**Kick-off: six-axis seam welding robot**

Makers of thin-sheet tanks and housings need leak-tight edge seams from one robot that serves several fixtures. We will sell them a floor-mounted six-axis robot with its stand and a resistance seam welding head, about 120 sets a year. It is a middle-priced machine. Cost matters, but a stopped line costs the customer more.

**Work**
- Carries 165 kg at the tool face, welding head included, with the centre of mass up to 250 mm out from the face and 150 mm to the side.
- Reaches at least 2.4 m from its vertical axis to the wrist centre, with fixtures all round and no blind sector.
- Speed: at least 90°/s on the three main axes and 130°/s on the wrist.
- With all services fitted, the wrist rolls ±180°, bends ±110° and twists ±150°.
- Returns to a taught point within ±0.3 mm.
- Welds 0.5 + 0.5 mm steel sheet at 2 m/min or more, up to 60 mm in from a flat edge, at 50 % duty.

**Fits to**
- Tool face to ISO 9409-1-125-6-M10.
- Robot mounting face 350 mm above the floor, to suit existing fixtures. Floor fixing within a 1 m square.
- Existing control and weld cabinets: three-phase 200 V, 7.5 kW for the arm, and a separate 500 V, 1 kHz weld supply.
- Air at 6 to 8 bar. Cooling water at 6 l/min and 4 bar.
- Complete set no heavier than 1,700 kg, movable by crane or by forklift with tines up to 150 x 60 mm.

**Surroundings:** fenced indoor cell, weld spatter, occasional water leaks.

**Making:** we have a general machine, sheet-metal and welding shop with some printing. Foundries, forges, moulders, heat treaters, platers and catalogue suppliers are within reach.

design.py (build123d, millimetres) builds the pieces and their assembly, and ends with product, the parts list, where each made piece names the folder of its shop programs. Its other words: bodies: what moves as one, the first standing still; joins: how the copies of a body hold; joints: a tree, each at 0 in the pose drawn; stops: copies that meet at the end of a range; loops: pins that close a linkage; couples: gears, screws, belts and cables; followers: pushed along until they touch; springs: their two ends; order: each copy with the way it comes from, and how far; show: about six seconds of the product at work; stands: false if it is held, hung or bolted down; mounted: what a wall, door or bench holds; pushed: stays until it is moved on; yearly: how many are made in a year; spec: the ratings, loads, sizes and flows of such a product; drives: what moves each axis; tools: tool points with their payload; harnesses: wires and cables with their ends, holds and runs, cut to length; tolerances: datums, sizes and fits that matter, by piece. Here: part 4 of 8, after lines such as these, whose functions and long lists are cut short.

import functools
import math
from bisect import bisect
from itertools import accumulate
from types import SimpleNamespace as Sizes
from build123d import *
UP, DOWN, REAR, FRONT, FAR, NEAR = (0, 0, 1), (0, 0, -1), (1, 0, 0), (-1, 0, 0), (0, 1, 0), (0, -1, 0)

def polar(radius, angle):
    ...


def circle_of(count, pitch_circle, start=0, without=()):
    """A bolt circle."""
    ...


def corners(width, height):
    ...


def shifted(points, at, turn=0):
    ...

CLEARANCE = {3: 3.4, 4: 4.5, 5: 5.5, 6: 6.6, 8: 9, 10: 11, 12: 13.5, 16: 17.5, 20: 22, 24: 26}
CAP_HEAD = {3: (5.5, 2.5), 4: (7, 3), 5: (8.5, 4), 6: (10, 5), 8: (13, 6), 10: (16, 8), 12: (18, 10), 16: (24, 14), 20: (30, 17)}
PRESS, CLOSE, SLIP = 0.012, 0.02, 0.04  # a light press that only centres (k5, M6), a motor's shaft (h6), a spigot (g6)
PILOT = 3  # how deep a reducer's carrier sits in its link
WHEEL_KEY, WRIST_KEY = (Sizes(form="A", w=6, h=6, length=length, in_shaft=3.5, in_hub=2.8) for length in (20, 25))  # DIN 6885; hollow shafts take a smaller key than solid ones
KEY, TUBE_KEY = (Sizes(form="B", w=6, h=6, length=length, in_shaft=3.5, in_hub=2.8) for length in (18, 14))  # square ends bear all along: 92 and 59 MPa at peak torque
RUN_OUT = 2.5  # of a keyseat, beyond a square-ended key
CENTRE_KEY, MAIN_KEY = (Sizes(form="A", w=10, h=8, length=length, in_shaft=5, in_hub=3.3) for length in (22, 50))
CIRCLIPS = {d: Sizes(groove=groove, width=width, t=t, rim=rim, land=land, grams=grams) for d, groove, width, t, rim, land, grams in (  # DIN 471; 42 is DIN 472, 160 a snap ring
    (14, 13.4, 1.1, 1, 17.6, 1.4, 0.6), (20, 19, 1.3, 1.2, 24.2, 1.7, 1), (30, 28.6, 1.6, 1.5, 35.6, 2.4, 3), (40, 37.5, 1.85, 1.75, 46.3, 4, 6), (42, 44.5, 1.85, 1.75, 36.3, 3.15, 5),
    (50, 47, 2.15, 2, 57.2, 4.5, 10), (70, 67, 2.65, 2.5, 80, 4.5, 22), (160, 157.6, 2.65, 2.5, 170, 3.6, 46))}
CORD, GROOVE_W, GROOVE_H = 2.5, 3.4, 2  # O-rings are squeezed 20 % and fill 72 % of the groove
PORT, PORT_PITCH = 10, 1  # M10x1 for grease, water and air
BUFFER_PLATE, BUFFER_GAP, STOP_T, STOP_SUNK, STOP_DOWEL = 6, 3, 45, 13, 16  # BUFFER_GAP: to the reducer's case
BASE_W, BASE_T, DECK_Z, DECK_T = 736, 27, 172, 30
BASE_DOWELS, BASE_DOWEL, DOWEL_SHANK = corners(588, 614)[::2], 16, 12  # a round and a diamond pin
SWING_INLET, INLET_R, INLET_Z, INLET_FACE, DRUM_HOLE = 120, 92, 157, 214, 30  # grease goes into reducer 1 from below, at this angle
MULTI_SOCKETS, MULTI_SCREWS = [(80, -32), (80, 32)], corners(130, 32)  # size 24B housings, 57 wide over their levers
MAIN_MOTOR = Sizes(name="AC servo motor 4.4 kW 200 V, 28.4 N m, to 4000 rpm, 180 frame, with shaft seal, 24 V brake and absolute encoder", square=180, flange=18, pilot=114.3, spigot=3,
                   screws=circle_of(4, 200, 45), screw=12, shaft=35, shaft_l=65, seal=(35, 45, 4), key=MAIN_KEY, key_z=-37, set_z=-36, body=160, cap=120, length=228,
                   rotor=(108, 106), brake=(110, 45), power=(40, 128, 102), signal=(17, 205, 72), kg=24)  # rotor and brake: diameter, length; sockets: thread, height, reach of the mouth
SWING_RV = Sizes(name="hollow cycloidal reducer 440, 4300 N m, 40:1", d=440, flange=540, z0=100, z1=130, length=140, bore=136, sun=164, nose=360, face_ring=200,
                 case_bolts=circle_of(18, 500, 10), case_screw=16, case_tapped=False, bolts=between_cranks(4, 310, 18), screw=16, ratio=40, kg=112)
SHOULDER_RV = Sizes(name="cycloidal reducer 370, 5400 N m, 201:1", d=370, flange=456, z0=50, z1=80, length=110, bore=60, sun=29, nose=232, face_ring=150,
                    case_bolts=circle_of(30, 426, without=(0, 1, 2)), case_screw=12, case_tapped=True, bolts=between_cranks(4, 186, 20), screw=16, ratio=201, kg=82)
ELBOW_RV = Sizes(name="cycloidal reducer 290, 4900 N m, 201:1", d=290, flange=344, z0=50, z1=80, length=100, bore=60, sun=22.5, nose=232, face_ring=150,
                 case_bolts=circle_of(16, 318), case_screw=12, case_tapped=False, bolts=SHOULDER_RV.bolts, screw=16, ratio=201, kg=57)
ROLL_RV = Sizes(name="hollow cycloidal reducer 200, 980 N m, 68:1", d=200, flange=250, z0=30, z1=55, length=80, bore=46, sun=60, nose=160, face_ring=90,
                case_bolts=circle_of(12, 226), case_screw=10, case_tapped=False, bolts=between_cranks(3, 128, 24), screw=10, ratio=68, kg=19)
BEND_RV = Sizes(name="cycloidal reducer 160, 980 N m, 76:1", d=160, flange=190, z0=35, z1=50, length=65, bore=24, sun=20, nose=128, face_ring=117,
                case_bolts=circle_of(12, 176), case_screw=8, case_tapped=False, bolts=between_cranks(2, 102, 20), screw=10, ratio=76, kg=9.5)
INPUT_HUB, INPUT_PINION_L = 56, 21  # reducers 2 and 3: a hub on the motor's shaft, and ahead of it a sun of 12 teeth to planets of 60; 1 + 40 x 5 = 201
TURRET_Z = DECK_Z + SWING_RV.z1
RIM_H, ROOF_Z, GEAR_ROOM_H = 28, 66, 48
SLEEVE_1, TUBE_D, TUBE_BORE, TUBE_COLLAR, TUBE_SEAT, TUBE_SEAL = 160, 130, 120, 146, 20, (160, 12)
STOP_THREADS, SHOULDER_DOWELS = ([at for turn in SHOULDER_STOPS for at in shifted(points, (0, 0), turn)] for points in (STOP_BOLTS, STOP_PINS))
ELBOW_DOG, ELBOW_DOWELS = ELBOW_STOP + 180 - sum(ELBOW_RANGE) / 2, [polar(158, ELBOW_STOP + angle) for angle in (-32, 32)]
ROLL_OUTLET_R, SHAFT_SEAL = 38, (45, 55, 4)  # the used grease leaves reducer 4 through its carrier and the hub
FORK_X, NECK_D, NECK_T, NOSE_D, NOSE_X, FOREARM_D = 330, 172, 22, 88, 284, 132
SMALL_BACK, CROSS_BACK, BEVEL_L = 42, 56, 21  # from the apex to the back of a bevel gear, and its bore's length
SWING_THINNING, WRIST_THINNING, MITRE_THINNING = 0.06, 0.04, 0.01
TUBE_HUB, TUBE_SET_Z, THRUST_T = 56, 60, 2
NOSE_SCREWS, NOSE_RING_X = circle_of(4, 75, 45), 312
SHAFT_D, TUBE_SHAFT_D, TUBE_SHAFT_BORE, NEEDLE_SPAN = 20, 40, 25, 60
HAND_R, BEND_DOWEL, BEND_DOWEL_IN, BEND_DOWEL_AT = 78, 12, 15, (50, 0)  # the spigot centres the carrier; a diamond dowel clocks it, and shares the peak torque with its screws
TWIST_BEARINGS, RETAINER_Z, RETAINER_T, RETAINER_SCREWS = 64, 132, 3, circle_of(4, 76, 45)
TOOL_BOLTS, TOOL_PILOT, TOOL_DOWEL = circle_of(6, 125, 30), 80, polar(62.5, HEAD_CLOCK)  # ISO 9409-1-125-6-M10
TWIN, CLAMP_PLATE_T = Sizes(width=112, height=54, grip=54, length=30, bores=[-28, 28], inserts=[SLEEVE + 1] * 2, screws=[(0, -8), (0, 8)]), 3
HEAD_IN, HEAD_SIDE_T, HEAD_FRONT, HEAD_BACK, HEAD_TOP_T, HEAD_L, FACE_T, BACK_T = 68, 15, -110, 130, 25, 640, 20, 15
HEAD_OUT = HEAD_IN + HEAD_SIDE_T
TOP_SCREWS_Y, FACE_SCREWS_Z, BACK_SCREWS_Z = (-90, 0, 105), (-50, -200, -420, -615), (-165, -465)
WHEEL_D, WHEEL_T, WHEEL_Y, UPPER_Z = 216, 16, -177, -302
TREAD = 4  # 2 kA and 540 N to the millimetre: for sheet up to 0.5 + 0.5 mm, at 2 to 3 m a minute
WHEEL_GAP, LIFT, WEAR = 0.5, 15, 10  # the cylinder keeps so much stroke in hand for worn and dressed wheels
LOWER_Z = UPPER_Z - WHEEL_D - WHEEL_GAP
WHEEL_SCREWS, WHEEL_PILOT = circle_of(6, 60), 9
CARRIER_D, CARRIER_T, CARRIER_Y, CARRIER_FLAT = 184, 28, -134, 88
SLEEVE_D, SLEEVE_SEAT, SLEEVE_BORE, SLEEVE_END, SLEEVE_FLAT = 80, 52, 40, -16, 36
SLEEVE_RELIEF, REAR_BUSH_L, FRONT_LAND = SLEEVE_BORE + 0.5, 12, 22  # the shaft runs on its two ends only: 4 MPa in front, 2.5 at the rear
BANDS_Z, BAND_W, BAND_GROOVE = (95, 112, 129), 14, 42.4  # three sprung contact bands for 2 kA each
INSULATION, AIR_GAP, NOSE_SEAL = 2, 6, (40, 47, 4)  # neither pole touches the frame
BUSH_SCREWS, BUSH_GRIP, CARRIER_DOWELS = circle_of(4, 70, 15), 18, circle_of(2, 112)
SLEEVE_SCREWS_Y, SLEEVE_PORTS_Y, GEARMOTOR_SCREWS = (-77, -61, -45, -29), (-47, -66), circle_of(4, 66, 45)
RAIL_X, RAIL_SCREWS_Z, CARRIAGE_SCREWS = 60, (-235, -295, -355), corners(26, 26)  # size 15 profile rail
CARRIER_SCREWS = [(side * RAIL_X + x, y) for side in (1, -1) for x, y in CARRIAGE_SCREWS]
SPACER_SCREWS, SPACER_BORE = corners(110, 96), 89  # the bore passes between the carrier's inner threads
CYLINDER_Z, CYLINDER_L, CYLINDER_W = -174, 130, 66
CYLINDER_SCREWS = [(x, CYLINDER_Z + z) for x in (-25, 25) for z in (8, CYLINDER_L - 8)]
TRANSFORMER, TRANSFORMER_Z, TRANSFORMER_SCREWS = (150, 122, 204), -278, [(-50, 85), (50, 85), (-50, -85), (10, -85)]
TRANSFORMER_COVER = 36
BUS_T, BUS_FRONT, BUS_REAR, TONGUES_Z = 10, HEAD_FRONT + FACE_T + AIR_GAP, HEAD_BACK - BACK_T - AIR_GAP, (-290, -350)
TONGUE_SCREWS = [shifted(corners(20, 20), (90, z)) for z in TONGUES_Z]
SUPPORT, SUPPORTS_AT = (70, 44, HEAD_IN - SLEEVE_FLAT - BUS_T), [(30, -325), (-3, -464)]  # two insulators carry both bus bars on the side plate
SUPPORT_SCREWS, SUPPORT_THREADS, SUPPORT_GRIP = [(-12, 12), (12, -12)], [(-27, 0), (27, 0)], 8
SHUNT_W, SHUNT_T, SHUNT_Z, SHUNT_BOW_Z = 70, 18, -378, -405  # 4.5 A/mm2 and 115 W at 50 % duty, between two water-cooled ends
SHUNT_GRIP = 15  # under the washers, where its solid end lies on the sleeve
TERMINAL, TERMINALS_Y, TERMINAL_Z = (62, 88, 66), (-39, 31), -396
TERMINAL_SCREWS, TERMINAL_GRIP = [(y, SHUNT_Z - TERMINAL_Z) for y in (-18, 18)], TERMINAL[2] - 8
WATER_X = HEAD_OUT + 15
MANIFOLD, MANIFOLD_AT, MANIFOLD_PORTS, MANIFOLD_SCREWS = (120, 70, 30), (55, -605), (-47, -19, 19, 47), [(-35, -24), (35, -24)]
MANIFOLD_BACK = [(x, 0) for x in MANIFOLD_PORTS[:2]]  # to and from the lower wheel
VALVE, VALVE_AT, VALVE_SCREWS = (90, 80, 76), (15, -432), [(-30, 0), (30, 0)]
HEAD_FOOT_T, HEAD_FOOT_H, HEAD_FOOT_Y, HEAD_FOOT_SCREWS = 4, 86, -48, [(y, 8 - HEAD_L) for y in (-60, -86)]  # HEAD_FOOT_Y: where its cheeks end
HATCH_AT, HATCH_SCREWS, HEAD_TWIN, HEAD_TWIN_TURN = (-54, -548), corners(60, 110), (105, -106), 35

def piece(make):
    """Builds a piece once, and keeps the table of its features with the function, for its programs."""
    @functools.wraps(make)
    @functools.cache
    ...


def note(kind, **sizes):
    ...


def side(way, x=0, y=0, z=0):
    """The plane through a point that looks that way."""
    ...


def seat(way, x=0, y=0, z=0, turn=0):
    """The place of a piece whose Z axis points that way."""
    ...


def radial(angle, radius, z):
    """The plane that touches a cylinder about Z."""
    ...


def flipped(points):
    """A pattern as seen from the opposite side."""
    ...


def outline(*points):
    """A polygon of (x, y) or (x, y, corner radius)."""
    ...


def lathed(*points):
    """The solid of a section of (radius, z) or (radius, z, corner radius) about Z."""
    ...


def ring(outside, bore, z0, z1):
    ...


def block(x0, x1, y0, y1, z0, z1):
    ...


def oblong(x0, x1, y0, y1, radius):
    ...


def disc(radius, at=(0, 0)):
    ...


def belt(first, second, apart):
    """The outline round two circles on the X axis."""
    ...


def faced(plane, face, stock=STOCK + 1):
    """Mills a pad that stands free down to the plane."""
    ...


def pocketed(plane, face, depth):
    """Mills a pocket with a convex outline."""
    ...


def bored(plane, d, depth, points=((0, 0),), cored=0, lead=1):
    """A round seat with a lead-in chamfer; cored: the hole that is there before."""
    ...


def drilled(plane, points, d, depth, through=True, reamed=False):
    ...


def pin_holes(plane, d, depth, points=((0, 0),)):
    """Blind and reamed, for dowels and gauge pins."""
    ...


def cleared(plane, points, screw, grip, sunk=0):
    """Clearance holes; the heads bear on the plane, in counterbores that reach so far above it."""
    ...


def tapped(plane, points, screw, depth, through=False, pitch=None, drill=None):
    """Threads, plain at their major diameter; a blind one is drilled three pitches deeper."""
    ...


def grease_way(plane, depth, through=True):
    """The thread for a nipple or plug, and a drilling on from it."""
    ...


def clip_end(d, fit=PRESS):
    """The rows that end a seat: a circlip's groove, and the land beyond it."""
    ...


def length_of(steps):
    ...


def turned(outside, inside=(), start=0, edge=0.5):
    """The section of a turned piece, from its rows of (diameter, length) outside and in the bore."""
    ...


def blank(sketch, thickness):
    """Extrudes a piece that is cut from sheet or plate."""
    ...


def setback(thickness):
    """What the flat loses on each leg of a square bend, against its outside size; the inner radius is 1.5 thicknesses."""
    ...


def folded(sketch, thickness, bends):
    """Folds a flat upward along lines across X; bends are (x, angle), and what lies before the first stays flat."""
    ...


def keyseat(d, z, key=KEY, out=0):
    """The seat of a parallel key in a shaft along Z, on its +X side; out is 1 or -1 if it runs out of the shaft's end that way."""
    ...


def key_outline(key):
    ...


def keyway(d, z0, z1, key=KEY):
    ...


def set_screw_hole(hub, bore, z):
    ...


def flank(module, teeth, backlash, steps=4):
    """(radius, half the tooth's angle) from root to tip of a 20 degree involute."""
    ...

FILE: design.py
def retainer_plate(outside, bore, screws, screw):
    with BuildPart() as retainer:
        with BuildSketch() as flat:
            Circle(outside / 2)
            Circle(bore / 2, mode=Mode.SUBTRACT)
            with Locations(*screws):
                Circle(CLEARANCE[screw] / 2, mode=Mode.SUBTRACT)
        blank(flat.sketch, RETAINER_T)
    return retainer.part


@piece
def make_bearing_retainer():
    return retainer_plate(92, 54, RETAINER_SCREWS, 5)


@piece
def make_nose_retainer():
    return retainer_plate(NOSE_D - 2, TUBE_HUB + 1.5, NOSE_SCREWS, 4)


TUBE_L = TURRET_Z + ROOF_Z - 2 - DECK_Z + TUBE_SEAT


@piece
def make_cable_tube():
    """Keeps the cables off the gears of axis 1, and the grease off the cables. The reducer's carrier shuts its collar in."""
    with BuildPart() as tube:
        revolve(turned([(TUBE_COLLAR + 0.09, TUBE_SEAT - 0.2), (TUBE_D - 0.1, TUBE_L - TUBE_SEAT + 0.2)], [(TUBE_BORE, TUBE_L)], edge=1), Axis.Z)
    return tube.part


LINER_T, LINER_LIP = 4, 8


@piece
def make_tube_liner():
    """One in each end of the cable tube; the bundles slide on its wall and turn over its rounded mouth."""
    outer, inner = TUBE_BORE / 2 + 0.1, TUBE_BORE / 2 - LINER_T
    with BuildPart() as liner:
        add(lathed((inner, -107), (inner + 1.5, -110), (outer - 1, -110), (outer, -107), (outer, 0), (outer + 6, 0), (outer + 6, LINER_LIP), (inner, LINER_LIP, 7.5)))
    return liner.part


# ================================================================ Seam welding head
BACK_TOP, BACK_BOTTOM = BACK_SCREWS_Z[0] + 15, BACK_SCREWS_Z[1] - 15
SIDE_SCREWS = [*((y, -HEAD_TOP_T / 2) for y in TOP_SCREWS_Y), *((HEAD_FRONT + FACE_T / 2, z) for z in FACE_SCREWS_Z), *((HEAD_BACK - BACK_T / 2, z) for z in BACK_SCREWS_Z)]
SIDE_DOWELS = [*((y, -HEAD_TOP_T / 2) for y in (-68, 83)), *((HEAD_FRONT + FACE_T / 2, z) for z in (-110, -592))]
RAIL_SCREWS = [(x, z) for x in (RAIL_X, -RAIL_X) for z in RAIL_SCREWS_Z]


def edge_threads(points, dowels=()):
    """M8 and dowel holes in both edges of a plate that lies between the side plates."""
    for way, turn in ((REAR, list), (FRONT, flipped)):
        tapped(side(way).offset(HEAD_IN), turn(points), 8, 17)
        if dowels:
            pin_holes(side(way).offset(HEAD_IN), 8, 14, turn(dowels))


@piece
def make_head_top_plate():
    with BuildPart() as plate:
        add(block(-HEAD_IN, HEAD_IN, HEAD_FRONT, HEAD_BACK, -HEAD_TOP_T, 0))
        lead_in = plate.edges().filter_by(Axis.Y).group_by(Axis.Z)[0]  # for the side plates
        note("edge", plane=side(DOWN, z=-HEAD_TOP_T), points=[(x, -y) for x in (HEAD_IN, -HEAD_IN) for y in (HEAD_FRONT, HEAD_BACK)], d=2)
        chamfer(lead_in, 2)
        bored(side(UP), TOOL_PILOT, 8)  # ISO 9409-1-125-6-M10
        cleared(side(UP), TOOL_BOLTS, 10, HEAD_TOP_T)
        pin_holes(side(UP), 10, 12, [TOOL_DOWEL])
        edge_threads(SIDE_SCREWS[:3], SIDE_DOWELS[:2])
    return plate.part


@piece
def make_centring_ring():
    with BuildPart() as spigot:
        revolve(turned([(TOOL_PILOT - SLIP, 15.8)], [(50, 15.8)], edge=1), Axis.Z)
    return spigot.part


@piece
def make_head_face_plate():
    with BuildPart() as plate:
        add(block(-HEAD_IN, HEAD_IN, HEAD_FRONT, HEAD_FRONT + FACE_T, -HEAD_L, -HEAD_TOP_T))
        face = side(NEAR, y=HEAD_FRONT)
        pocketed(face, Pos(0, UPPER_Z - WEAR) * Rot(0, 0, 90) * belt(SLEEVE_D / 2 + AIR_GAP, SLEEVE_D / 2 + AIR_GAP, WEAR + LIFT), FACE_T + 0.5)
        bored(face, SLEEVE_D + 2 * AIR_GAP, FACE_T + 0.5, [(0, LOWER_Z)], lead=0)
        tapped(face, RAIL_SCREWS, 4, 10)
        tapped(face, [*CYLINDER_SCREWS, *shifted(SPACER_SCREWS, (0, LOWER_Z))], 8, FACE_T, through=True)
        edge_threads(SIDE_SCREWS[3:7], SIDE_DOWELS[2:])
        pin_holes(face, 8, 14, shifted(CARRIER_DOWELS, (0, LOWER_Z)))
    return plate.part


@piece
def make_head_back_plate():
    with BuildPart() as plate:
        add(block(-HEAD_IN, HEAD_IN, HEAD_BACK - BACK_T, HEAD_BACK, BACK_BOTTOM, BACK_TOP))
        face = side(NEAR, y=HEAD_BACK - BACK_T)
        pocketed(face, oblong(36, SLEEVE_FLAT + 2 * BUS_T + AIR_GAP, TONGUES_Z[1] - 28, TONGUES_Z[0] + 28, 7), BACK_T + 0.5)
        cleared(face, shifted(TRANSFORMER_SCREWS, (0, TRANSFORMER_Z)), 8, BACK_T)
        cleared(face, shifted(VALVE_SCREWS, VALVE_AT), 8, BACK_T)
        edge_threads(SIDE_SCREWS[7:])
    return plate.part


@piece
def make_head_side_plate():
    """An open frame: two posts, and rails between them that carry the clamp, the bus supports and the manifold."""
    post, rear = HEAD_FRONT + 28, HEAD_BACK - 24
    with BuildPart() as plate:
        with BuildSketch() as flat:
            add(outline((HEAD_FRONT, 0, 6), (HEAD_BACK, 0, 10), (HEAD_BACK, BACK_BOTTOM - 6, 20), (62, -530, 16), (62, -556, 10), (HEAD_BACK - 18, -578, 10), (HEAD_BACK - 18, -HEAD_L, 10),
                        (HEAD_FRONT, -HEAD_L, 4)))
            for window in ([(post, -40, 16), (30, -40, 16), (46, -110, 30), (-30, -150, 12), (post, -150, 12)],
                           [(post, -176, 12), (-24, -176, 20), (50, -138, 8), (50, -296, 14), (post, -296, 14)],
                           [(72, -146, 12), (rear, -146, 12), (rear, -318, 12), (72, -318, 12)],
                           [(6, -486, 10), (76, -486, 6), (38, -520, 20), (38, -560, 10), (6, -560, 10)]):
                add(outline(*window), mode=Mode.SUBTRACT)
            with Locations((sum(TERMINALS_Y) / 2, TERMINAL_Z)):
                RectangleRounded(146, TERMINAL[1] + 14, 6, mode=Mode.SUBTRACT)
            with Locations(HATCH_AT):
                RectangleRounded(64, 84, 8, mode=Mode.SUBTRACT)  # for the key on the lower bus's screws
            add(Pos(*shifted(MANIFOLD_BACK, MANIFOLD_AT)[0]) * belt(10, 10, MANIFOLD_PORTS[1] - MANIFOLD_PORTS[0]), mode=Mode.SUBTRACT)
        blank(flat.sketch, HEAD_SIDE_T)
        face = side(UP, z=HEAD_SIDE_T)
        cleared(face, SIDE_SCREWS, 8, HEAD_SIDE_T)
        cleared(face, [p for at in SUPPORTS_AT for p in shifted(SUPPORT_THREADS, at)], 6, HEAD_SIDE_T)
        drilled(face, SIDE_DOWELS, 8, HEAD_SIDE_T, reamed=True)
        tapped(face, [*shifted(TWIN.screws, HEAD_TWIN, HEAD_TWIN_TURN), *shifted(MANIFOLD_SCREWS, MANIFOLD_AT), *shifted(HATCH_SCREWS, HATCH_AT), *HEAD_FOOT_SCREWS], 6, HEAD_SIDE_T, through=True)
    return plate.part


@piece
def make_head_hatch():
    with BuildPart() as hatch:
        with BuildSketch() as flat:
            add(outline((-38, -72, 5), (38, -72, 5), (38, 76, 22), (-38, 76, 22)))
            with Locations(*HATCH_SCREWS):
                Circle(CLEARANCE[6] / 2, mode=Mode.SUBTRACT)
        blank(flat.sketch, 3)
    return hatch.part


@piece
def make_head_foot():
    """A channel round the frame's front, on which the head is set down for a change of wheels. In the flat, X runs from one cheek over the web to the other."""
    cheek = HEAD_FOOT_Y - HEAD_FRONT + HEAD_FOOT_T - setback(HEAD_FOOT_T)
    web = 2 * (HEAD_OUT + HEAD_FOOT_T - setback(HEAD_FOOT_T))
    half = [(0, -HEAD_FOOT_H, 6), (0, 16, 6), (cheek - 10, 16, 6), (cheek - 10, -3, 2), (cheek + 40, -3, 8), (cheek + 58, -30, 8)]
    with BuildPart() as foot:
        with BuildSketch() as flat:
            add(outline(*half, *((2 * cheek + web - x, y, radius) for x, y, radius in half[::-1])))
            with Locations(*((x, z + HEAD_L) for y, z in HEAD_FOOT_SCREWS for x in (HEAD_FOOT_Y - y, 2 * cheek + web - HEAD_FOOT_Y + y))):
                Circle(CLEARANCE[6] / 2, mode=Mode.SUBTRACT)
        folded(flat.sketch, HEAD_FOOT_T, [(cheek, 90), (cheek + web, 90)])
    return foot.part


@piece
def make_wheel_carrier():
    """Z points to the wheel, Y to the cylinder."""
    with BuildPart() as carrier:
        revolve(turned([(CARRIER_D, CARRIER_T)], [(SLEEVE_SEAT + 2 * INSULATION, CARRIER_T)], edge=1), Axis.Z)
        cleared(side(UP, z=10), CARRIER_SCREWS, 4, 10, sunk=CARRIER_T - 10)
        cleared(side(UP, z=BUSH_GRIP), BUSH_SCREWS, 6, BUSH_GRIP, sunk=CARRIER_T - BUSH_GRIP)  # M5 in insulating washers
        drilled(side(UP, z=CARRIER_T), CARRIER_DOWELS, 8, CARRIER_T, reamed=True)
        flat = side(FAR, 0, CARRIER_FLAT, CARRIER_T / 2)
        faced(flat, oblong(-30, 30, -16, 16, 1))
        tapped(flat, [(0, 0)], 12, 24)
    return carrier.part


SLEEVE_SHOULDER, SLEEVE_NOSE, SLEEVE_THRUST = -CARRIER_Y - INSULATION, CARRIER_T - CARRIER_Y + 3, 7 - SLEEVE_END  # along the wheel's axis
NIPPLE_ANGLE, NIPPLE_Z = 240, 121
SLEEVE_NIPPLE = radial(NIPPLE_ANGLE, SLEEVE_D / 2, NIPPLE_Z)


@piece
def make_carrier_block():
    """Stands in for the carriages under the lower carrier; the notch lets a grease gun reach the sleeve."""
    thickness = HEAD_FRONT - CARRIER_Y
    with BuildPart() as spacer:
        Box(164, 140, thickness, align=(Align.CENTER, Align.CENTER, Align.MIN))
        face = side(UP, z=thickness)
        bored(face, SPACER_BORE, thickness + 0.5, lead=0)
        pocketed(face, Rot(0, 0, NIPPLE_ANGLE) * oblong(30, 100, -12, 12, 9), thickness + 0.5)
        cleared(side(UP, z=14), SPACER_SCREWS, 8, 14, sunk=thickness - 14)
        tapped(face, CARRIER_SCREWS, 4, 12)
        drilled(face, CARRIER_DOWELS, 8, thickness, reamed=True)
    return spacer.part


@piece
def make_insulating_bush():
    """Between a live sleeve and its carrier."""
    with BuildPart() as bush:
        revolve(turned([(SLEEVE_D + AIR_GAP, INSULATION), (SLEEVE_SEAT + 2 * INSULATION - CLOSE, CARRIER_T + 2)], [(SLEEVE_SEAT, CARRIER_T + 2 + INSULATION)], SLEEVE_SHOULDER, 0.3), Axis.Z)
        cleared(side(DOWN, z=SLEEVE_SHOULDER), flipped(BUSH_SCREWS), 5, INSULATION)
    return bush.part


SLEEVE_PORTS = [side(NEAR, 0, -SLEEVE_FLAT, -y) for y in SLEEVE_PORTS_Y]
SLEEVE_RINGS_Z, WEEP_Z, RING_GROOVE = (39, 56.5, 74, 84), 79, 44.2  # turning seals are squeezed 14 %


def grooved(d, start, end, grooves):
    """The rows of a plain diameter with grooves, each a place and (diameter, width)."""
    steps = []
    for z, groove in sorted(grooves):
        steps += [(d, z - groove[1] / 2 - start - length_of(steps)), groove]
    return [*steps, (d, end - start - length_of(steps))]

@piece
def make_current_sleeve():
    """Carries the wheel's shaft on a greased land in front and an insulating bush at the rear, and is clear of it in between.

    There its front half passes the current through contact bands in conductive grease, which a nipple feeds, and its rear half feeds the water into the shaft.
    What leaks runs out of weep holes, before it reaches grease or motor. Z is the head's -Y.
    """
    lip = SLEEVE_NOSE - NOSE_SEAL[2] - 0.5
    grooves = [*((z, (RING_GROOVE, GROOVE_W)) for z in SLEEVE_RINGS_Z), (WEEP_Z, (43, 3)), *((z, (BAND_GROOVE, BAND_W)) for z in BANDS_Z)]
    bore = [*grooved(SLEEVE_RELIEF, SLEEVE_THRUST, lip - FRONT_LAND, grooves), (SLEEVE_BORE, FRONT_LAND)]
    with BuildPart() as sleeve:
        revolve(turned([(SLEEVE_D, SLEEVE_SHOULDER + SLEEVE_END), (SLEEVE_SEAT - CLOSE, SLEEVE_NOSE - SLEEVE_SHOULDER)],
                       [(54, SLEEVE_THRUST + SLEEVE_END), *bore, (NOSE_SEAL[1], SLEEVE_NOSE - lip)], -SLEEVE_END), Axis.Z)
        for angle, depth in ((0, 5), (-90, 5), (180, 8)):  # flats for the current, for the fittings, and to pass the upper bus
            pocketed(radial(angle, SLEEVE_FLAT + 5, 0), oblong(4, 88, -34, 34, 11), depth)
        tapped(side(REAR, SLEEVE_FLAT), [(0, -y) for y in SLEEVE_SCREWS_Y], 6, 10.5, drill=12)
        for port in SLEEVE_PORTS:
            tapped(port, [(0, 0)], PORT, 7, pitch=PORT_PITCH)
            drilled(port, [(0, 0)], 7, SLEEVE_FLAT - SLEEVE_BORE / 2 + 1)
        for angle in (110, 290):
            drilled(radial(angle, SLEEVE_D / 2, 0), [(WEEP_Z, 0), (SLEEVE_THRUST - 3.5, 0)], 3, (SLEEVE_D - SLEEVE_BORE) / 2)
        grease_way(SLEEVE_NIPPLE, (SLEEVE_D - SLEEVE_BORE) / 2)
        tapped(side(UP, z=SLEEVE_SHOULDER), BUSH_SCREWS, 5, 14)
        tapped(side(DOWN, z=-SLEEVE_END), GEARMOTOR_SCREWS, 5, 10)
    return sleeve.part


WATER_GROOVE, JOURNAL, WHEEL_NECK, NECK_END = (33, 7), SLEEVE_BORE - 0.08, 30, SLEEVE_THRUST + REAR_BUSH_L + 0.5
CLIP_Z, WHEEL_RING_Z = SLEEVE_THRUST - THRUST_T - 0.1, WHEEL_PILOT / 2 - WHEEL_Y  # CLIP_Z: where the groove ends


@piece
def make_spindle_bush():
    """The shaft's rear bearing needs no grease, and passes no current."""
    with BuildPart() as bush:
        revolve(turned([(SLEEVE_RELIEF + 0.06, REAR_BUSH_L)], [(WHEEL_NECK + 0.1, REAR_BUSH_L)], SLEEVE_THRUST), Axis.Z)
    return bush.part


@piece
def make_wheel_shaft():
    """The water goes from one groove along a drilling to the wheel, and along another back to the second groove."""
    start, hub, collar = -SLEEVE_END - 24, SLEEVE_NOSE + 0.1, clip_end(WHEEL_NECK, -SLIP)[::-1]
    steps = [(SHAFT_D - CLOSE, CLIP_Z - length_of(collar) - start), *collar, (WHEEL_NECK - SLIP, NECK_END - CLIP_Z),
             *grooved(JOURNAL, NECK_END, hub, [(-y, WATER_GROOVE) for y in SLEEVE_PORTS_Y]), (84, -WHEEL_Y - hub),
             *grooved(JOURNAL, -WHEEL_Y, WHEEL_PILOT - WHEEL_Y, [(WHEEL_RING_Z, (SLEEVE_BORE - 2 * GROOVE_H, GROOVE_W))])]
    with BuildPart() as shaft:
        revolve(turned(steps, start=start, edge=1), Axis.Z)  # the chamfers lead it through the sleeve's O-rings
        keyseat(SHAFT_D, -SLEEVE_END - 12, WHEEL_KEY)
        tapped(side(UP, z=-WHEEL_Y), WHEEL_SCREWS, 6, -WHEEL_Y - hub, through=True)
        for angle, y in zip((0, 180), SLEEVE_PORTS_Y):
            drilled(side(UP, z=WHEEL_PILOT - WHEEL_Y), [polar(7, angle)], 11, WHEEL_PILOT - WHEEL_Y + y + 3, through=False)
            drilled(radial(angle, WATER_GROOVE[0] / 2, -y), [(0, 0)], 6.5, 8)
    return shaft.part


@piece
def make_seam_wheel():
    with BuildPart() as wheel:
        revolve(turned([(WHEEL_D, WHEEL_T)], edge=(WHEEL_T - TREAD) / 2), Axis.Z)
        bored(side(DOWN), SLEEVE_BORE, WHEEL_PILOT + 3)  # the water crosses over behind the pilot
        cleared(side(UP, z=WHEEL_T - 6), WHEEL_SCREWS, 6, WHEEL_T - 6, sunk=6)
    return wheel.part


def bus_bar(k, points):
    """The bar of the upper pole, 0, or the lower, 1."""
    cooler = shifted(TERMINAL_SCREWS, (TERMINALS_Y[k], TERMINAL_Z))
    with BuildPart() as bus:
        with BuildSketch() as flat:
            add(outline(*((y, z, 5) for y, z in points)))
        blank(flat.sketch, BUS_T)
        face = side(UP, z=BUS_T)
        tapped(face, [*TONGUE_SCREWS[k], *shifted(SUPPORTS_AT, SUPPORT_SCREWS[k])], 6, BUS_T, through=True)
        if k:
            tapped(face, cooler, 8, BUS_T, through=True)
            cleared(face, [(y, LOWER_Z) for y in SLEEVE_SCREWS_Y], 6, BUS_T)
        else:
            cleared(face, cooler, 8, BUS_T)
    return bus.part


@piece
def make_upper_bus():
    """Two bolts squeeze it between the shunt and its cooling block."""
    top, bottom = TONGUES_Z[0] + 42, TONGUES_Z[0] - 32
    return bus_bar(0, [(BUS_REAR, top), (-40, top), (BUS_FRONT, top - 44), (BUS_FRONT, -472), (-AIR_GAP, -472), (-AIR_GAP, bottom), (BUS_REAR, bottom)])


@piece
def make_lower_bus():
    top, bottom = TONGUES_Z[1] + 22, LOWER_Z - 22
    return bus_bar(1, [(BUS_REAR, top), (0, top), (0, -478), (BUS_FRONT, -478), (BUS_FRONT, bottom), (50, bottom), (90, bottom + 40), (90, top - 70), (BUS_REAR, top - 50)])


@piece
def make_bus_support():
    with BuildPart() as support:
        Box(*SUPPORT, align=(Align.CENTER, Align.CENTER, Align.MIN))
        cleared(side(UP, z=SUPPORT_GRIP), SUPPORT_SCREWS, 6, SUPPORT_GRIP, sunk=SUPPORT[2] - SUPPORT_GRIP)
        tapped(side(UP, z=SUPPORT[2]), SUPPORT_THREADS, 6, 12)
    return support.part


@piece
def make_cooling_block():
    """Takes the heat of a bus bar into the water."""
    width, height, depth = TERMINAL
    water = WATER_X - SLEEVE_FLAT - BUS_T
    with BuildPart() as cooler:
        Box(width, height, depth, align=(Align.CENTER, Align.CENTER, Align.MIN))
        cleared(side(UP, z=TERMINAL_GRIP), TERMINAL_SCREWS, 8, TERMINAL_GRIP, sunk=depth - TERMINAL_GRIP)
        for way in (NEAR, FAR):
            tapped(side(way, z=water).offset(height / 2), [(0, 0)], PORT, 10, pitch=PORT_PITCH, drill=height / 2 + 1)
    return cooler.part


@piece
def make_water_manifold():
    """A plugged gallery joins the flow's two ports on top; the return's two lead to its back, to and from the lower wheel."""
    width, height, depth = MANIFOLD
    with BuildPart() as manifold:
        Box(width, height, depth, align=(Align.CENTER, Align.CENTER, Align.MIN))
        cleared(side(UP, z=depth), MANIFOLD_SCREWS, 6, depth)
        tapped(side(REAR, width / 2, 0, depth / 2), [(0, 0)], PORT, 7.5, pitch=PORT_PITCH, drill=48)
        tapped(side(DOWN), MANIFOLD_BACK, PORT, 8, pitch=PORT_PITCH, drill=depth / 2 + 6)
        tapped(side(FAR, 0, height / 2, depth / 2), [(x, 0) for x in MANIFOLD_PORTS], PORT, 10, pitch=PORT_PITCH, drill=height / 2 - 1)
    return manifold.part


# ================================================================ Bought units
def motor_rooms(motor):
    """Diameters of stator and rotor, and the stator's ends."""
    (rotor, stack), start = motor.rotor, motor.flange + 6
    return motor.square - 16, rotor, start, start + stack


def make_motor_frame(motor):
    """The flange's face is on z = 0; the sockets point along +X."""
    stator, _, start, end = motor_rooms(motor)
    race = motor.shaft
    with BuildPart() as frame:
        with BuildSketch():
            RectangleRounded(motor.square, motor.square, 0.12 * motor.square)
            with Locations(*motor.screws):
                Circle(CLEARANCE[motor.screw] / 2, mode=Mode.SUBTRACT)
        extrude(amount=motor.flange)
        with BuildSketch(Plane.XY.offset(motor.flange)) as body:
            RegularPolygon(motor.square / 2 - 2, 8, major_radius=False, rotation=22.5)
            fillet(body.vertices(), 0.15 * motor.square)
        extrude(amount=motor.body - motor.flange)
        fillet(frame.faces().sort_by(Axis.Z)[-1].edges(), 0.05 * motor.square)
        add(lathed((0, motor.body), (motor.cap / 2, motor.body), (motor.cap / 2 - 1, motor.length, 5), (0, motor.length)))
        add(ring(motor.pilot - SLIP, 0, -motor.spigot, 0))
        add(ring(motor.pilot + 2 + 2 * GROOVE_W, motor.pilot + 2, 0, GROOVE_H), mode=Mode.SUBTRACT)
        add(ring(motor.seal[1], 0, -motor.spigot, motor.seal[2] - motor.spigot), mode=Mode.SUBTRACT)
        add([seat(REAR, z=z) * ring(d, 0, 20, reach) for d, z, reach in (motor.power, motor.signal)])
        add(lathed((0, -9), (motor.shaft / 2 + 0.3, -9), (motor.shaft / 2 + 0.3, 2), (race, 2), (race, start - 4), (stator / 2, start - 4), (stator / 2, end + 3), (race, end + 3),
                   (race, end + 15), (stator / 2 - 8, end + 15), (stator / 2 - 8, motor.body - 5), (motor.cap / 2 - 5, motor.body - 5), (motor.cap / 2 - 5, motor.length - 5),
                   (0, motor.length - 5)), mode=Mode.SUBTRACT)
    return frame.part


def make_motor_stator(motor):
    stator, rotor, start, end = motor_rooms(motor)
    return make_ring(stator, rotor + 1, start, end)


def make_motor_rotor(motor):
    _, core, start, end = motor_rooms(motor)
    tail = max(motor.body, end + 15 + motor.brake[1])
    with BuildPart() as rotor:
        revolve(turned([(motor.shaft - CLOSE, motor.shaft_l), (motor.shaft - 0.06, start), (core, end - start), (motor.shaft - 0.06, tail - end),
                        (10, motor.length - tail - 14)], start=-motor.shaft_l), Axis.Z)
        keyseat(motor.shaft, motor.key_z, motor.key)
    return rotor.part


def make_motor_brake(motor):
    (d, length), start = motor.brake, motor_rooms(motor)[3] + 15
    return make_ring(d, motor.shaft + 1, start, start + length)


def make_motor_encoder(motor):
    return make_ring(motor.cap - 10, 11, motor.length - 34, motor.length - 12)


def make_motor_o_ring(motor):
    return make_o_ring(motor.pilot + 2, GROOVE_H - CORD / 2)


def make_o_ring(bore, z=0):
    with BuildPart() as o_ring:
        with Locations((0, 0, z)):
            Torus((bore + CORD) / 2, CORD / 2)
    return o_ring.part


def make_ring(outside, bore, z0, z1):
    with BuildPart() as part:
        with BuildSketch(Plane.XY.offset(z0)):
            Circle(outside / 2)
            Circle(bore / 2, mode=Mode.SUBTRACT)
        extrude(amount=z1 - z0)
    return part.part


def make_circlip(d):
    """It tapers to half its width at the gap; the lugs are left off"""
    clip = CIRCLIPS[d]
    groove, rim = disc(clip.groove / 2), disc((3 * clip.rim + clip.groove) / 8, ((clip.rim - clip.groove) / 8, 0))
    with BuildPart() as circlip:
        with BuildSketch():
            add(rim - groove if clip.rim > d else groove - rim)
            Rectangle(d, 4 if clip.rim > d else 12, align=(Align.MAX, Align.CENTER), mode=Mode.SUBTRACT)
        extrude(amount=clip.t)
    return circlip.part


def reducer_rooms(reducer):
    """The inner sizes of a reducer. Its output face is on z = 0, and its input side looks up; the O-ring is on the spigot that sits in the housing."""
    r, length = reducer.d / 2, reducer.length
    return Sizes(pins=0.88 * r, journal=0.8 * r, gap=PILOT + 2, low=0.31 * length, high=0.61 * length, top=0.8 * length, race=0.13 * length,
                 crank=(reducer.sun / 2 + 0.86 * r) / 2, planet=(0.86 * r - reducer.sun / 2) / 2 - 0.3, crank_d=0.2 * r, post=0.58 * r, post_d=0.34 * r,
                 input_journal=reducer.sun + 8, groove=reducer.z0 - 3 - GROOVE_W if reducer is BEND_RV else reducer.z1 + 3)


def make_reducer_case(reducer):
    inner = reducer_rooms(reducer)
    shield = [(reducer.sun + 0.1, 4)] if reducer is SWING_RV else []
    with BuildPart() as case:
        revolve(turned([(reducer.d - SLIP, reducer.z0 - inner.gap), (reducer.flange, reducer.z1 - reducer.z0), (reducer.d - SLIP, reducer.length - reducer.z1)],
                       [(2 * inner.pins, reducer.length - inner.gap - 4 * len(shield)), *shield], inner.gap, 1), Axis.Z)
        add(ring(reducer.d + 1, reducer.d - 2 * GROOVE_H, inner.groove, inner.groove + GROOVE_W), mode=Mode.SUBTRACT)
        if shield:
            drilled(side(UP, z=reducer.length), circle_of(6, 280), 60, 4)  # let the grease through
        if reducer.case_tapped:
            tapped(side(UP, z=reducer.z1), reducer.case_bolts + STOP_THREADS, reducer.case_screw, reducer.z1 - reducer.z0, through=True)
        else:
            cleared(side(UP, z=reducer.z1), reducer.case_bolts, reducer.case_screw, reducer.z1 - reducer.z0)
        for stopped, pins in ((SHOULDER_RV, SHOULDER_DOWELS), (ELBOW_RV, ELBOW_DOWELS)):
            if reducer is stopped:
                drilled(side(UP, z=reducer.z1), pins, STOP_DOWEL, reducer.z1 - reducer.z0)
    return case.part


def carrier_thread(reducer):
    return 26 if reducer.screw == 16 else 18.5


def make_reducer_carrier(reducer):
    """Output plate and hold plate, joined by three posts through the discs."""
    inner = reducer_rooms(reducer)
    with BuildPart() as carrier:
        add([ring(reducer.nose - SLIP, reducer.bore, 0, inner.gap), ring(2 * inner.journal - SLIP, reducer.bore, inner.gap, inner.low),
             ring(2 * inner.journal - SLIP, reducer.bore, inner.high, inner.top)])
        add([Pos(*at) * ring(inner.post_d, 0, inner.low, inner.high) for at in circle_of(3, 2 * inner.post, 60)])
        drilled(side(UP, z=inner.top), circle_of(3, 2 * inner.crank), inner.crank_d, inner.top - inner.low + inner.race)
        drilled(side(UP, z=inner.top), [(0, 0)], inner.input_journal, 8)
        add(ring(reducer.face_ring + 2 * GROOVE_W, reducer.face_ring, 0, GROOVE_H), mode=Mode.SUBTRACT)
        for hollow, at in ((SWING_RV, polar(INLET_R, SWING_INLET)), (ROLL_RV, (ROLL_OUTLET_R, 0))):
            if reducer is hollow:
                drilled(side(UP, z=inner.low), [at], 6, inner.low)  # grease way
        if reducer is BEND_RV:
            add([Pos(*at) * ring(16, 0, inner.low, inner.high) for at in reducer.bolts])
            cleared(side(UP, z=inner.top), reducer.bolts, reducer.screw, inner.top)
            drilled(side(DOWN), [BEND_DOWEL_AT], BEND_DOWEL, 10)
        else:
            drilled(side(DOWN), reducer.bolts, reducer.screw, carrier_thread(reducer))
    return carrier.part


def make_reducer_disc(reducer):
    """A cycloid disc, with its lobes inside the tips of the ring pins"""
    inner = reducer_rooms(reducer)
    with BuildPart() as plate:
        with BuildSketch():
            Circle(inner.pins - 0.5)
            with PolarLocations(1.02 * inner.pins, 39):
                Circle(0.055 * inner.pins, mode=Mode.SUBTRACT)
            Circle(reducer.bore / 2, mode=Mode.SUBTRACT)
            with PolarLocations(inner.crank, 3):
                Circle(inner.crank_d / 2, mode=Mode.SUBTRACT)
            with PolarLocations(inner.post, 3, 60):
                Circle(inner.post_d / 2 + 2, mode=Mode.SUBTRACT)
            if reducer is BEND_RV:
                with Locations(*reducer.bolts):
                    Circle(10, mode=Mode.SUBTRACT)
        extrude(amount=(inner.high - inner.low) / 2 - 0.5)
    return plate.part


def make_reducer_crank(reducer):
    """A crankshaft with its planet gear, without eccentrics and teeth"""
    inner = reducer_rooms(reducer)
    start, face = inner.low - inner.race, 0.13 * reducer.length
    with BuildPart() as crank:
        revolve(turned([(inner.crank_d, inner.top + 1.5 - start), (2 * inner.planet, face), (0.7 * inner.crank_d, 2)], start=start), Axis.Z)
    return crank.part


def make_reducer_bearing(reducer):
    inner = reducer_rooms(reducer)
    return make_ring(2 * inner.pins, 2 * inner.journal + 0.04, 0, inner.race)


def make_reducer_seal(reducer):
    inner = reducer_rooms(reducer)
    return make_lip_seal(2 * inner.pins, 2 * inner.journal, inner.low - inner.race - inner.gap - 2)


def make_reducer_o_ring(reducer):
    return make_o_ring(reducer.d - 2 * GROOVE_H, reducer_rooms(reducer).groove + GROOVE_W / 2)


def make_reducer_face_ring(reducer):
    return make_o_ring(reducer.face_ring, GROOVE_H - CORD / 2)


def make_lip_seal(outside, shaft, width):
    r, lip = outside / 2, shaft / 2
    with BuildPart() as seal:
        add(lathed((r, 0), (r, width), (r - 1.2, width), (r - 1.2, 1.5), (lip + 2.3, 1.5), (lip + 1.5, 0.8 * width), (lip, 0.8 * width), (lip, 0.6 * width), (lip + 1, 0)))
    return seal.part


def make_shaft_seal(sizes):
    """Its rim and its lip are drawn into what they press on; the lip looks up."""
    shaft, outside, width = sizes
    return make_lip_seal(outside + 0.2, shaft - 0.4, width)


def make_input_gear(outside, bore, z0, z1, key=KEY):
    """A sun gear or coupling, without its teeth"""
    with BuildPart() as gear:
        revolve(turned([(outside, z1 - z0)], [(bore, z1 - z0)], z0), Axis.Z)
        keyway(bore, z0, z1, key)
    return gear.part


def make_motor_gear(reducer):
    """The input gear of reducer 2 or 3, without its teeth"""
    end = -MAIN_MOTOR.shaft_l - 0.5
    with BuildPart() as gear:
        revolve(turned([(reducer.sun, INPUT_PINION_L), (INPUT_HUB, 60)], [(0, INPUT_PINION_L + 5), (MAIN_MOTOR.shaft, 55)], end - 5 - INPUT_PINION_L), Axis.Z)
        keyway(MAIN_MOTOR.shaft, end, 0, MAIN_KEY)
        set_screw_hole(INPUT_HUB, MAIN_MOTOR.shaft, MAIN_MOTOR.set_z)
    return gear.part


def make_input_shaft(reducer, d, shoulder, face, bore, key=KEY):
    """The sun gear of a reducer, on bearings of the unit, with a keyed seat for the gear that drives it."""
    inner = reducer_rooms(reducer)
    start = inner.top - 7.95
    steps = [(inner.input_journal - SLIP, inner.top - start), (reducer.sun, shoulder - inner.top), (d + PRESS, face), *(clip_end(d) if d in CIRCLIPS else [])]
    with BuildPart() as shaft:
        revolve(turned(steps, [(bore, length_of(steps))], start), Axis.Z)
        if reducer.sun == d:
            add(ring(d + 6, bore, shoulder - RUN_OUT, shoulder) - block(0, d, -key.w / 2, key.w / 2, 0, shoulder))
        keyseat(d, shoulder + face / 2, key, out=key is KEY)
    return shaft.part


def make_mitre_gear(mitre, bore, hub, back, set_z=None):
    """A ground stock mitre gear with its apex at the origin and a tooth on +X."""
    m, pitch = mitre.module, mitre.module * mitre.teeth / 2
    cone, slant = pitch * math.sqrt(2), math.sqrt(0.5)
    small = 1 - mitre.face / cone

    def on_back_cone(radius, angle=0):
        return Vector(*polar(radius * slant, angle / slant), 2 * pitch - radius * slant)

    rows = flank(m, mitre.teeth / slant, MITRE_THINNING * m, steps=8)
    rows.append((cone + 1.6 * m, rows[-1][1]))
    step = 360 / mitre.teeth
    gap = [*(on_back_cone(r, a) for r, a in rows), *(on_back_cone(r, step * slant - a) for r, a in rows[::-1])]
    middle = Vector(*polar(slant, step / 2), slant)
    cutter = Solid.make_loft([Wire.make_polygon([p * (reach / p.dot(middle)) for p in gap]) for reach in (0.8 * small * cone, 1.05 * cone)], ruled=True)
    tip, heel = on_back_cone(cone + m), on_back_cone(cone - 2.4 * m)
    toe = small * heel.Z if set_z else back - BEVEL_L
    with BuildPart() as gear:
        add(lathed((bore / 2, toe), (small * heel.X, toe), (small * tip.X, small * tip.Z), (tip.X, tip.Z), (heel.X, heel.Z), (hub / 2, heel.Z),
                   (hub / 2, back - 2), (bore / 2 + 4, back - 2), (bore / 2 + 4, back), (bore / 2, back)))
        add([Rot(0, 0, k * step) * cutter for k in range(mitre.teeth)], mode=Mode.SUBTRACT)
        keyway(bore, 0, back)
        if set_z:
            set_screw_hole(hub, bore, set_z)
    return gear.part


def race_split(bearing):
    bore, outside, _ = bearing
    return bore + 0.33 * (outside - bore)


def ball_track(bearing, play=0):
    """Where a bearing's rings meet. The row of balls is a bead on the inner ring, which runs in the outer's groove"""
    r, width = (race_split(bearing) + play) / 2, bearing[2]
    return [(r, 0), (r, 0.25 * width), (r + 0.16 * width, width / 2, 0.3 * width), (r, 0.75 * width), (r, width)]


def make_inner_ring(bearing):
    with BuildPart() as race:
        add(lathed((bearing[0] / 2, 0), *ball_track(bearing), (bearing[0] / 2, bearing[2])))
    return race.part


def make_outer_ring(bearing):
    with BuildPart() as race:
        add(lathed((bearing[1] / 2, 0), *ball_track(bearing, 0.1), (bearing[1] / 2, bearing[2])))
    return race.part


def make_needle_bearing(bearing, play=0):
    return make_ring(bearing[1], bearing[0] + play, 0, bearing[2])


def make_key(size):
    """As it lies in a keyseat on +X; x = 0 is the shaft's surface."""
    with BuildPart() as key:
        add(seat(REAR, -size.in_shaft) * Solid.extrude(key_outline(size), (0, 0, size.h)))
    return key.part


@functools.cache
def make_screw(d, length):
    head, socket = CAP_HEAD[d]
    with BuildPart() as screw:
        add(lathed((0, -length), (d / 2 - 0.6, -length), (d / 2, 0.6 - length), (d / 2, 0), (head / 2, 0), (head / 2, 0.9 * d), (head / 2 - 0.09 * d, d), (0, d)))
        with BuildSketch(Plane.XY.offset(d)):
            RegularPolygon(socket / 2, 6, major_radius=False)
        extrude(amount=-0.55 * d, mode=Mode.SUBTRACT)
    return screw.part


def make_button_screw(length):
    with BuildPart() as screw:
        add(lathed((0, -length), (2.4, -length), (3, 0.6 - length), (3, 0), (5.25, 0), (5.25, 0.5), (4.4, 1.9, 3), (2.1, 3.3), (0, 3.3)))  # ISO 7380 M6
        with BuildSketch(Plane.XY.offset(3.3)):
            RegularPolygon(2, 6, major_radius=False)
        extrude(amount=-2.1, mode=Mode.SUBTRACT)
    return screw.part


def make_set_screw(d, length):
    with BuildPart() as screw:
        add(lathed((0, -length), (d / 2 - 0.6, -length), (d / 2, 0.6 - length), (d / 2, 0), (0, 0)))
        with BuildSketch():
            RegularPolygon(d / 4, 6, major_radius=False)
        extrude(amount=-0.55 * d, mode=Mode.SUBTRACT)
    return screw.part


def make_washer(outside, bore, thickness):
    return make_ring(outside, bore, 0, thickness)


def make_tapping_screw(length):
    with BuildPart() as screw:
        add(lathed((0, -length), (1, -length), (1.45, 1 - length), (1.45, 0), (2.8, 0), (2.8, 2.2, 1), (0, 2.2)))
    return screw.part


def make_nut(d, across, height):
    with BuildPart() as nut:
        with BuildSketch():
            RegularPolygon(across / 2, 6, major_radius=False)
            Circle(d / 2, mode=Mode.SUBTRACT)
        extrude(amount=height)
    return nut.part


def make_pin(d, length, start=0):
    with BuildPart() as pin:
        revolve(turned([(d, length)], start=start, edge=1), Axis.Z)
    return pin.part


def make_stud(length):
    return make_pin(12, length, -length)


def make_port_fitting(tip, height, bore=0, thread=PORT, depth=6):
    """A plug, grease nipple or push-in fitting: thread, hexagon and tip."""
    with BuildPart() as fitting:
        with BuildSketch():
            RegularPolygon(thread / 2 + 2, 6, major_radius=False)
        extrude(amount=5)
        add([ring(thread, 0, -depth, 0), lathed((0, 5), (tip / 2, 5), (tip / 2, height, 0.8), (0, height))])
        if bore:
            Hole(bore / 2)
    return fitting.part


def make_standoff(length):
    with BuildPart() as standoff:
        with BuildSketch():
            RegularPolygon(5, 6, major_radius=False)
        extrude(amount=length)
        add(ring(6, 0, -10, 0))
        drilled(side(UP, z=length), [(0, 0)], 6, 14)
    return standoff.part


def make_insulating_washer():
    with BuildPart() as washer:
        revolve(turned([(6.5, BUSH_GRIP - 0.2), (10.8, INSULATION)], [(5.1, BUSH_GRIP - 0.2 + INSULATION)], 0.2 - BUSH_GRIP, 0.1), Axis.Z)
    return washer.part


def make_clamp(clamp):
    """The bundles pass along Y. Its two shells and the rubber inserts that grip them are one solid here"""
    with BuildPart() as shells:
        with BuildSketch(side(NEAR, y=clamp.length / 2)):
            add(outline((-clamp.width / 2, 0), (clamp.width / 2, 0), (clamp.width / 2, clamp.height, 2), (-clamp.width / 2, clamp.height, 2)))
            for x, d in zip(clamp.bores, clamp.inserts):
                with Locations((x, clamp.height / 2)):
                    Circle(d / 2, mode=Mode.SUBTRACT)
        extrude(amount=clamp.length)
        cleared(side(UP, z=clamp.grip), clamp.screws, 6, clamp.grip, sunk=clamp.height - clamp.grip)
    return shells.part


def plug_exit(d, angled):
    """Where the cable leaves a plug, with Z along it."""
    return seat(REAR, 2 * d, 0, d) if angled else Pos(0, 0, 14 + 1.6 * d)


def make_plug(d, angled):
    """A keyed round plug whose nut takes the last 8 mm of its socket's thread."""
    with BuildPart() as plug:
        add(lathed((d / 2, -8), (d / 2 + 2.5, -8), (d / 2 + 2.5, 6, 1), (0, 6), (0, 0), (d / 2, 0)))
        tail = lathed((0, -1.6 * d - 9), (d / 2 + 1, -1.6 * d - 9), (d / 2 + 1, -6), (d / 2 - 2, 0), (0, 0))
        add(plug_exit(d, angled) * tail)
        if angled:
            add(lathed((0, 5), (d / 2 + 2, 5), (d / 2 + 2, 1.5 * d + 3, 4), (0, 1.5 * d + 3)))
    return plug.part


def make_multi_socket():
    """A heavy-duty bulkhead housing, size 24B, with its two levers and its frame of six modules."""
    with BuildPart() as socket:
        with BuildSketch():
            RectangleRounded(140, 43, 4)
            with Locations(*MULTI_SCREWS):
                Circle(CLEARANCE[4] / 2, mode=Mode.SUBTRACT)
        extrude(amount=5)
        with BuildSketch(Plane.XY.offset(5)):
            RectangleRounded(120, 43, 5)
            with Locations((-44, 0), (44, 0)):
                RectangleRounded(22, 57, 2)
            RectangleRounded(112, 35, 2, mode=Mode.SUBTRACT)
        extrude(amount=24)
        add(block(-54, 54, -17, 17, -10, 0))
    return socket.part


def make_buffer(buffer):
    """The block and the steel plate that it is bonded to are one solid here"""
    with BuildPart() as pad:
        with BuildSketch():
            RectangleRounded(buffer.width, buffer.height, 3)
        extrude(amount=buffer.length)
        cleared(side(UP, z=BUFFER_PLATE), buffer.screws, 6, BUFFER_PLATE, sunk=buffer.length - BUFFER_PLATE)
    return pad.part


def make_locating_pin(diamond=False):
    """DIN 6321, with its shoulder on z = 0. The diamond pin bears only along Y, and lets the pitch differ by 0.1 either way."""
    r, shank = (BASE_DOWEL - SLIP) / 2, DOWEL_SHANK / 2 + 0.01
    with BuildPart() as pin:
        add(lathed((0, 0), (r, 0), (r, 14), (r - 2, 22), (0, 22)))
        if diamond:
            extrude(outline((6.2, 0), (0, 10.8), (-6.2, 0), (0, -10.8)), 22, mode=Mode.INTERSECT)
        add(lathed((0, -12), (shank - 0.5, -12), (shank, -11), (shank, 0), (0, 0)))
    return pin.part


def make_diamond_dowel(d, length, pressed):
    """Round where it is pressed in. The rest is a sliding fit that bears only along Y, and lets its distance from the spigot differ by 0.1 either way."""
    with BuildPart() as pin:
        revolve(turned([(d + 0.01, pressed), (d - SLIP, length - pressed)], edge=1), Axis.Z)
        with BuildSketch(Plane.XY.offset(pressed)):
            Circle(d)
            add(outline((3 * d / 8, 0), (0, 2 * d / 3), (-3 * d / 8, 0), (0, -2 * d / 3)), mode=Mode.SUBTRACT)
        extrude(amount=length - pressed, mode=Mode.SUBTRACT)
    return pin.part


def make_drum_plug():
    with BuildPart() as plug:
        revolve(turned([(DRUM_HOLE + 0.3, 6), (DRUM_HOLE + 5, 1.5)], [(DRUM_HOLE - 3, 6), (0, 1.5)], -6), Axis.Z)
    return plug.part


def make_rail():
    with BuildPart() as rail:
        add(block(-7.5, 7.5, RAIL_SCREWS_Z[-1] - 15, RAIL_SCREWS_Z[0] + 15, 0, 15))
        add([block(x, x + 2, -400, -200, 8, 11) for x in (-7.5, 5.5)], mode=Mode.SUBTRACT)
        cleared(side(UP, z=9), [(0, z) for z in RAIL_SCREWS_Z], 4, 9, sunk=6)
    return rail.part


def make_carriage():
    with BuildPart() as carriage:
        add(block(-17, 17, -30, 30, 4.5, HEAD_FRONT - CARRIER_Y))
        add(block(-7.55, 7.55, -31, 31, 0, 15.05), mode=Mode.SUBTRACT)
        add([block(x, x + 2.4, -30, 30, 8.05, 10.95) for x in (-8, 5.6)])
        drilled(side(UP, z=HEAD_FRONT - CARRIER_Y), CARRIAGE_SCREWS, 4, 8)
    return carriage.part


CYLINDER_Y = CARRIER_Y - CARRIER_T / 2
CYLINDER_PORTS = [(CYLINDER_Y, CYLINDER_Z + z) for z in (26, CYLINDER_L - 26)]


def make_cylinder():
    with BuildPart() as cylinder:
        add(Pos(0, 0, CYLINDER_Z) * Solid.extrude(oblong(-CYLINDER_W / 2, CYLINDER_W / 2, CYLINDER_Y - 30, HEAD_FRONT, 1), (0, 0, CYLINDER_L)))
        add(Pos(0, CYLINDER_Y, CYLINDER_Z) * lathed((0, 0), (10.03, 0), (10.03, 19), (25, 19), (25, CYLINDER_L - 19), (0, CYLINDER_L - 19)), mode=Mode.SUBTRACT)
        cleared(side(NEAR, y=CYLINDER_Y - 30), CYLINDER_SCREWS, 8, 70)
        drilled(side(FRONT, -CYLINDER_W / 2), flipped(CYLINDER_PORTS), PORT, 12)
    return cylinder.part


def make_piston():
    shoulder, first = UPPER_Z + CARRIER_FLAT, CYLINDER_Z + 19 + WEAR
    with BuildPart() as piston:
        revolve(turned([(12, 20), (20, first - shoulder), (49.9, 12), (20, CYLINDER_L - 62 - WEAR - LIFT), (49.9, 12)], start=shoulder - 20), Axis.Z)
    return piston.part

def make_shunt_half(way):
    """One leg of the bow of copper foils, down to its crown: 1 on the bus, -1 on the sleeve."""
    middle, inner = -SHUNT_T / 2, SLEEVE_FLAT - SHUNT_T / 2
    end, screw, holes = (SHUNT_Z, 8, [TERMINALS_Y[0] + y for y, _ in TERMINAL_SCREWS]) if way > 0 else (UPPER_Z, 6, SLEEVE_SCREWS_Y)
    with BuildPart() as half:
        with BuildSketch(side(NEAR, middle, BUS_FRONT + SHUNT_W, SHUNT_BOW_Z)):
            Circle(inner + SHUNT_T)
            Circle(inner, mode=Mode.SUBTRACT)
            add(outline((0, 0), (100 * way, 0), (100 * way, -100), (0, -100)), mode=Mode.INTERSECT)
            with Locations((way * (inner + SHUNT_T / 2), 0)):
                Rectangle(SHUNT_T, end + 20 - SHUNT_BOW_Z, align=(Align.CENTER, Align.MIN))
        extrude(amount=SHUNT_W)
        cleared(side((way, 0, 0), middle, 0, end).offset(inner + SHUNT_T), [(y, 0) for y in holes], screw, SHUNT_T)
        if way < 0:
            add(block(-SLEEVE_FLAT - SHUNT_T, -SLEEVE_FLAT - SHUNT_GRIP, BUS_FRONT, BUS_FRONT + SHUNT_W, end - 8, end + 20), mode=Mode.SUBTRACT)
    return half.part


def make_contact_band():
    """A strip that is rolled into its groove. Its louvres are drawn as one arch, which presses into the shaft"""
    floor, crown, half = BAND_GROOVE / 2, JOURNAL / 2 - 0.2, BAND_W / 2 - 0.2
    inside = [(floor - 0.2, -half), (floor - 0.2, 1.5 - half), (crown, -1), (crown, 1), (floor - 0.2, half - 1.5), (floor - 0.2, half)]
    with BuildPart() as band:
        add(lathed(*inside, *((r + 0.2, z) for r, z in inside[::-1])))
        add(block(0, BAND_GROOVE, -1.5, 1.5, -BAND_W, BAND_W), mode=Mode.SUBTRACT)
    return band.part


GEARMOTOR_L, GEARMOTOR_SOCKET = 118, (100, 40)


def make_gear_motor():
    """Its flange is on z = 0, its socket points along +X."""
    with BuildPart() as motor:
        with BuildSketch():
            RectangleRounded(60, 60, 5)
            with Locations(*GEARMOTOR_SCREWS):
                Circle(CLEARANCE[5] / 2, mode=Mode.SUBTRACT)
        extrude(amount=8)
        add(lathed((0, 8), (27, 8), (27, 56), (25, 58), (25, GEARMOTOR_L, 3), (0, GEARMOTOR_L)))
        add(seat(REAR, z=GEARMOTOR_SOCKET[0]) * ring(12, 0, 10, GEARMOTOR_SOCKET[1]))
        drilled(side(DOWN), [(0, 0)], 32.1, 28)
    return motor.part


TRANSFORMER_TOP = side(UP, 0, HEAD_BACK, TRANSFORMER_Z + TRANSFORMER[2] / 2)
TRANSFORMER_SOCKET, TRANSFORMER_PORTS = (HEAD_BACK + 30, TRANSFORMER_Z - 60), [(55, 14), (30, 14)]


def make_transformer():
    """With rectifier, water jacket and end cover; its two copper tongues reach forward."""
    width, depth, height = TRANSFORMER
    tongue = SLEEVE_FLAT + BUS_T
    with BuildPart() as transformer:
        with BuildSketch(side(NEAR, 0, HEAD_BACK + depth, TRANSFORMER_Z)):
            RectangleRounded(width, height, 6)
        extrude(amount=depth)
        back = side(FAR, 0, HEAD_BACK + depth, TRANSFORMER_Z)
        with BuildSketch(back):
            RectangleRounded(width + 4, height + 4, 8)
        extrude(amount=-TRANSFORMER_COVER)
        add([back.location * Pos(*at) * lathed((0, 0), (5, 0), (5, 3, 2), (0, 3)) for at in corners(width - 24, height - 24)])
        add([block(tongue, tongue + BUS_T, 70, HEAD_BACK, z - 20, z + 20) for z in TONGUES_Z])
        add(seat(REAR, width / 2, *TRANSFORMER_SOCKET) * ring(40, 0, 0, 10))
        cleared(side(REAR, tongue + BUS_T), sum(TONGUE_SCREWS, []), 6, BUS_T)
        drilled(side(NEAR, 0, HEAD_BACK, TRANSFORMER_Z), TRANSFORMER_SCREWS, 8, 18)
        drilled(TRANSFORMER_TOP, TRANSFORMER_PORTS, PORT, height - 20)
        add(TRANSFORMER_TOP.location * block(22, 63, 8, depth - 8, 12 - height, 22 - height), mode=Mode.SUBTRACT)
    return transformer.part


VALVE_OUT = [(HEAD_BACK + 24, VALVE_AT[1] - 14), (HEAD_BACK + 56, VALVE_AT[1] - 14)]
VALVE_BOTTOM, VALVE_IN = side(DOWN, VALVE_AT[0] - 10, HEAD_BACK + 18, VALVE_AT[1] - VALVE[2] / 2), (38, 0)
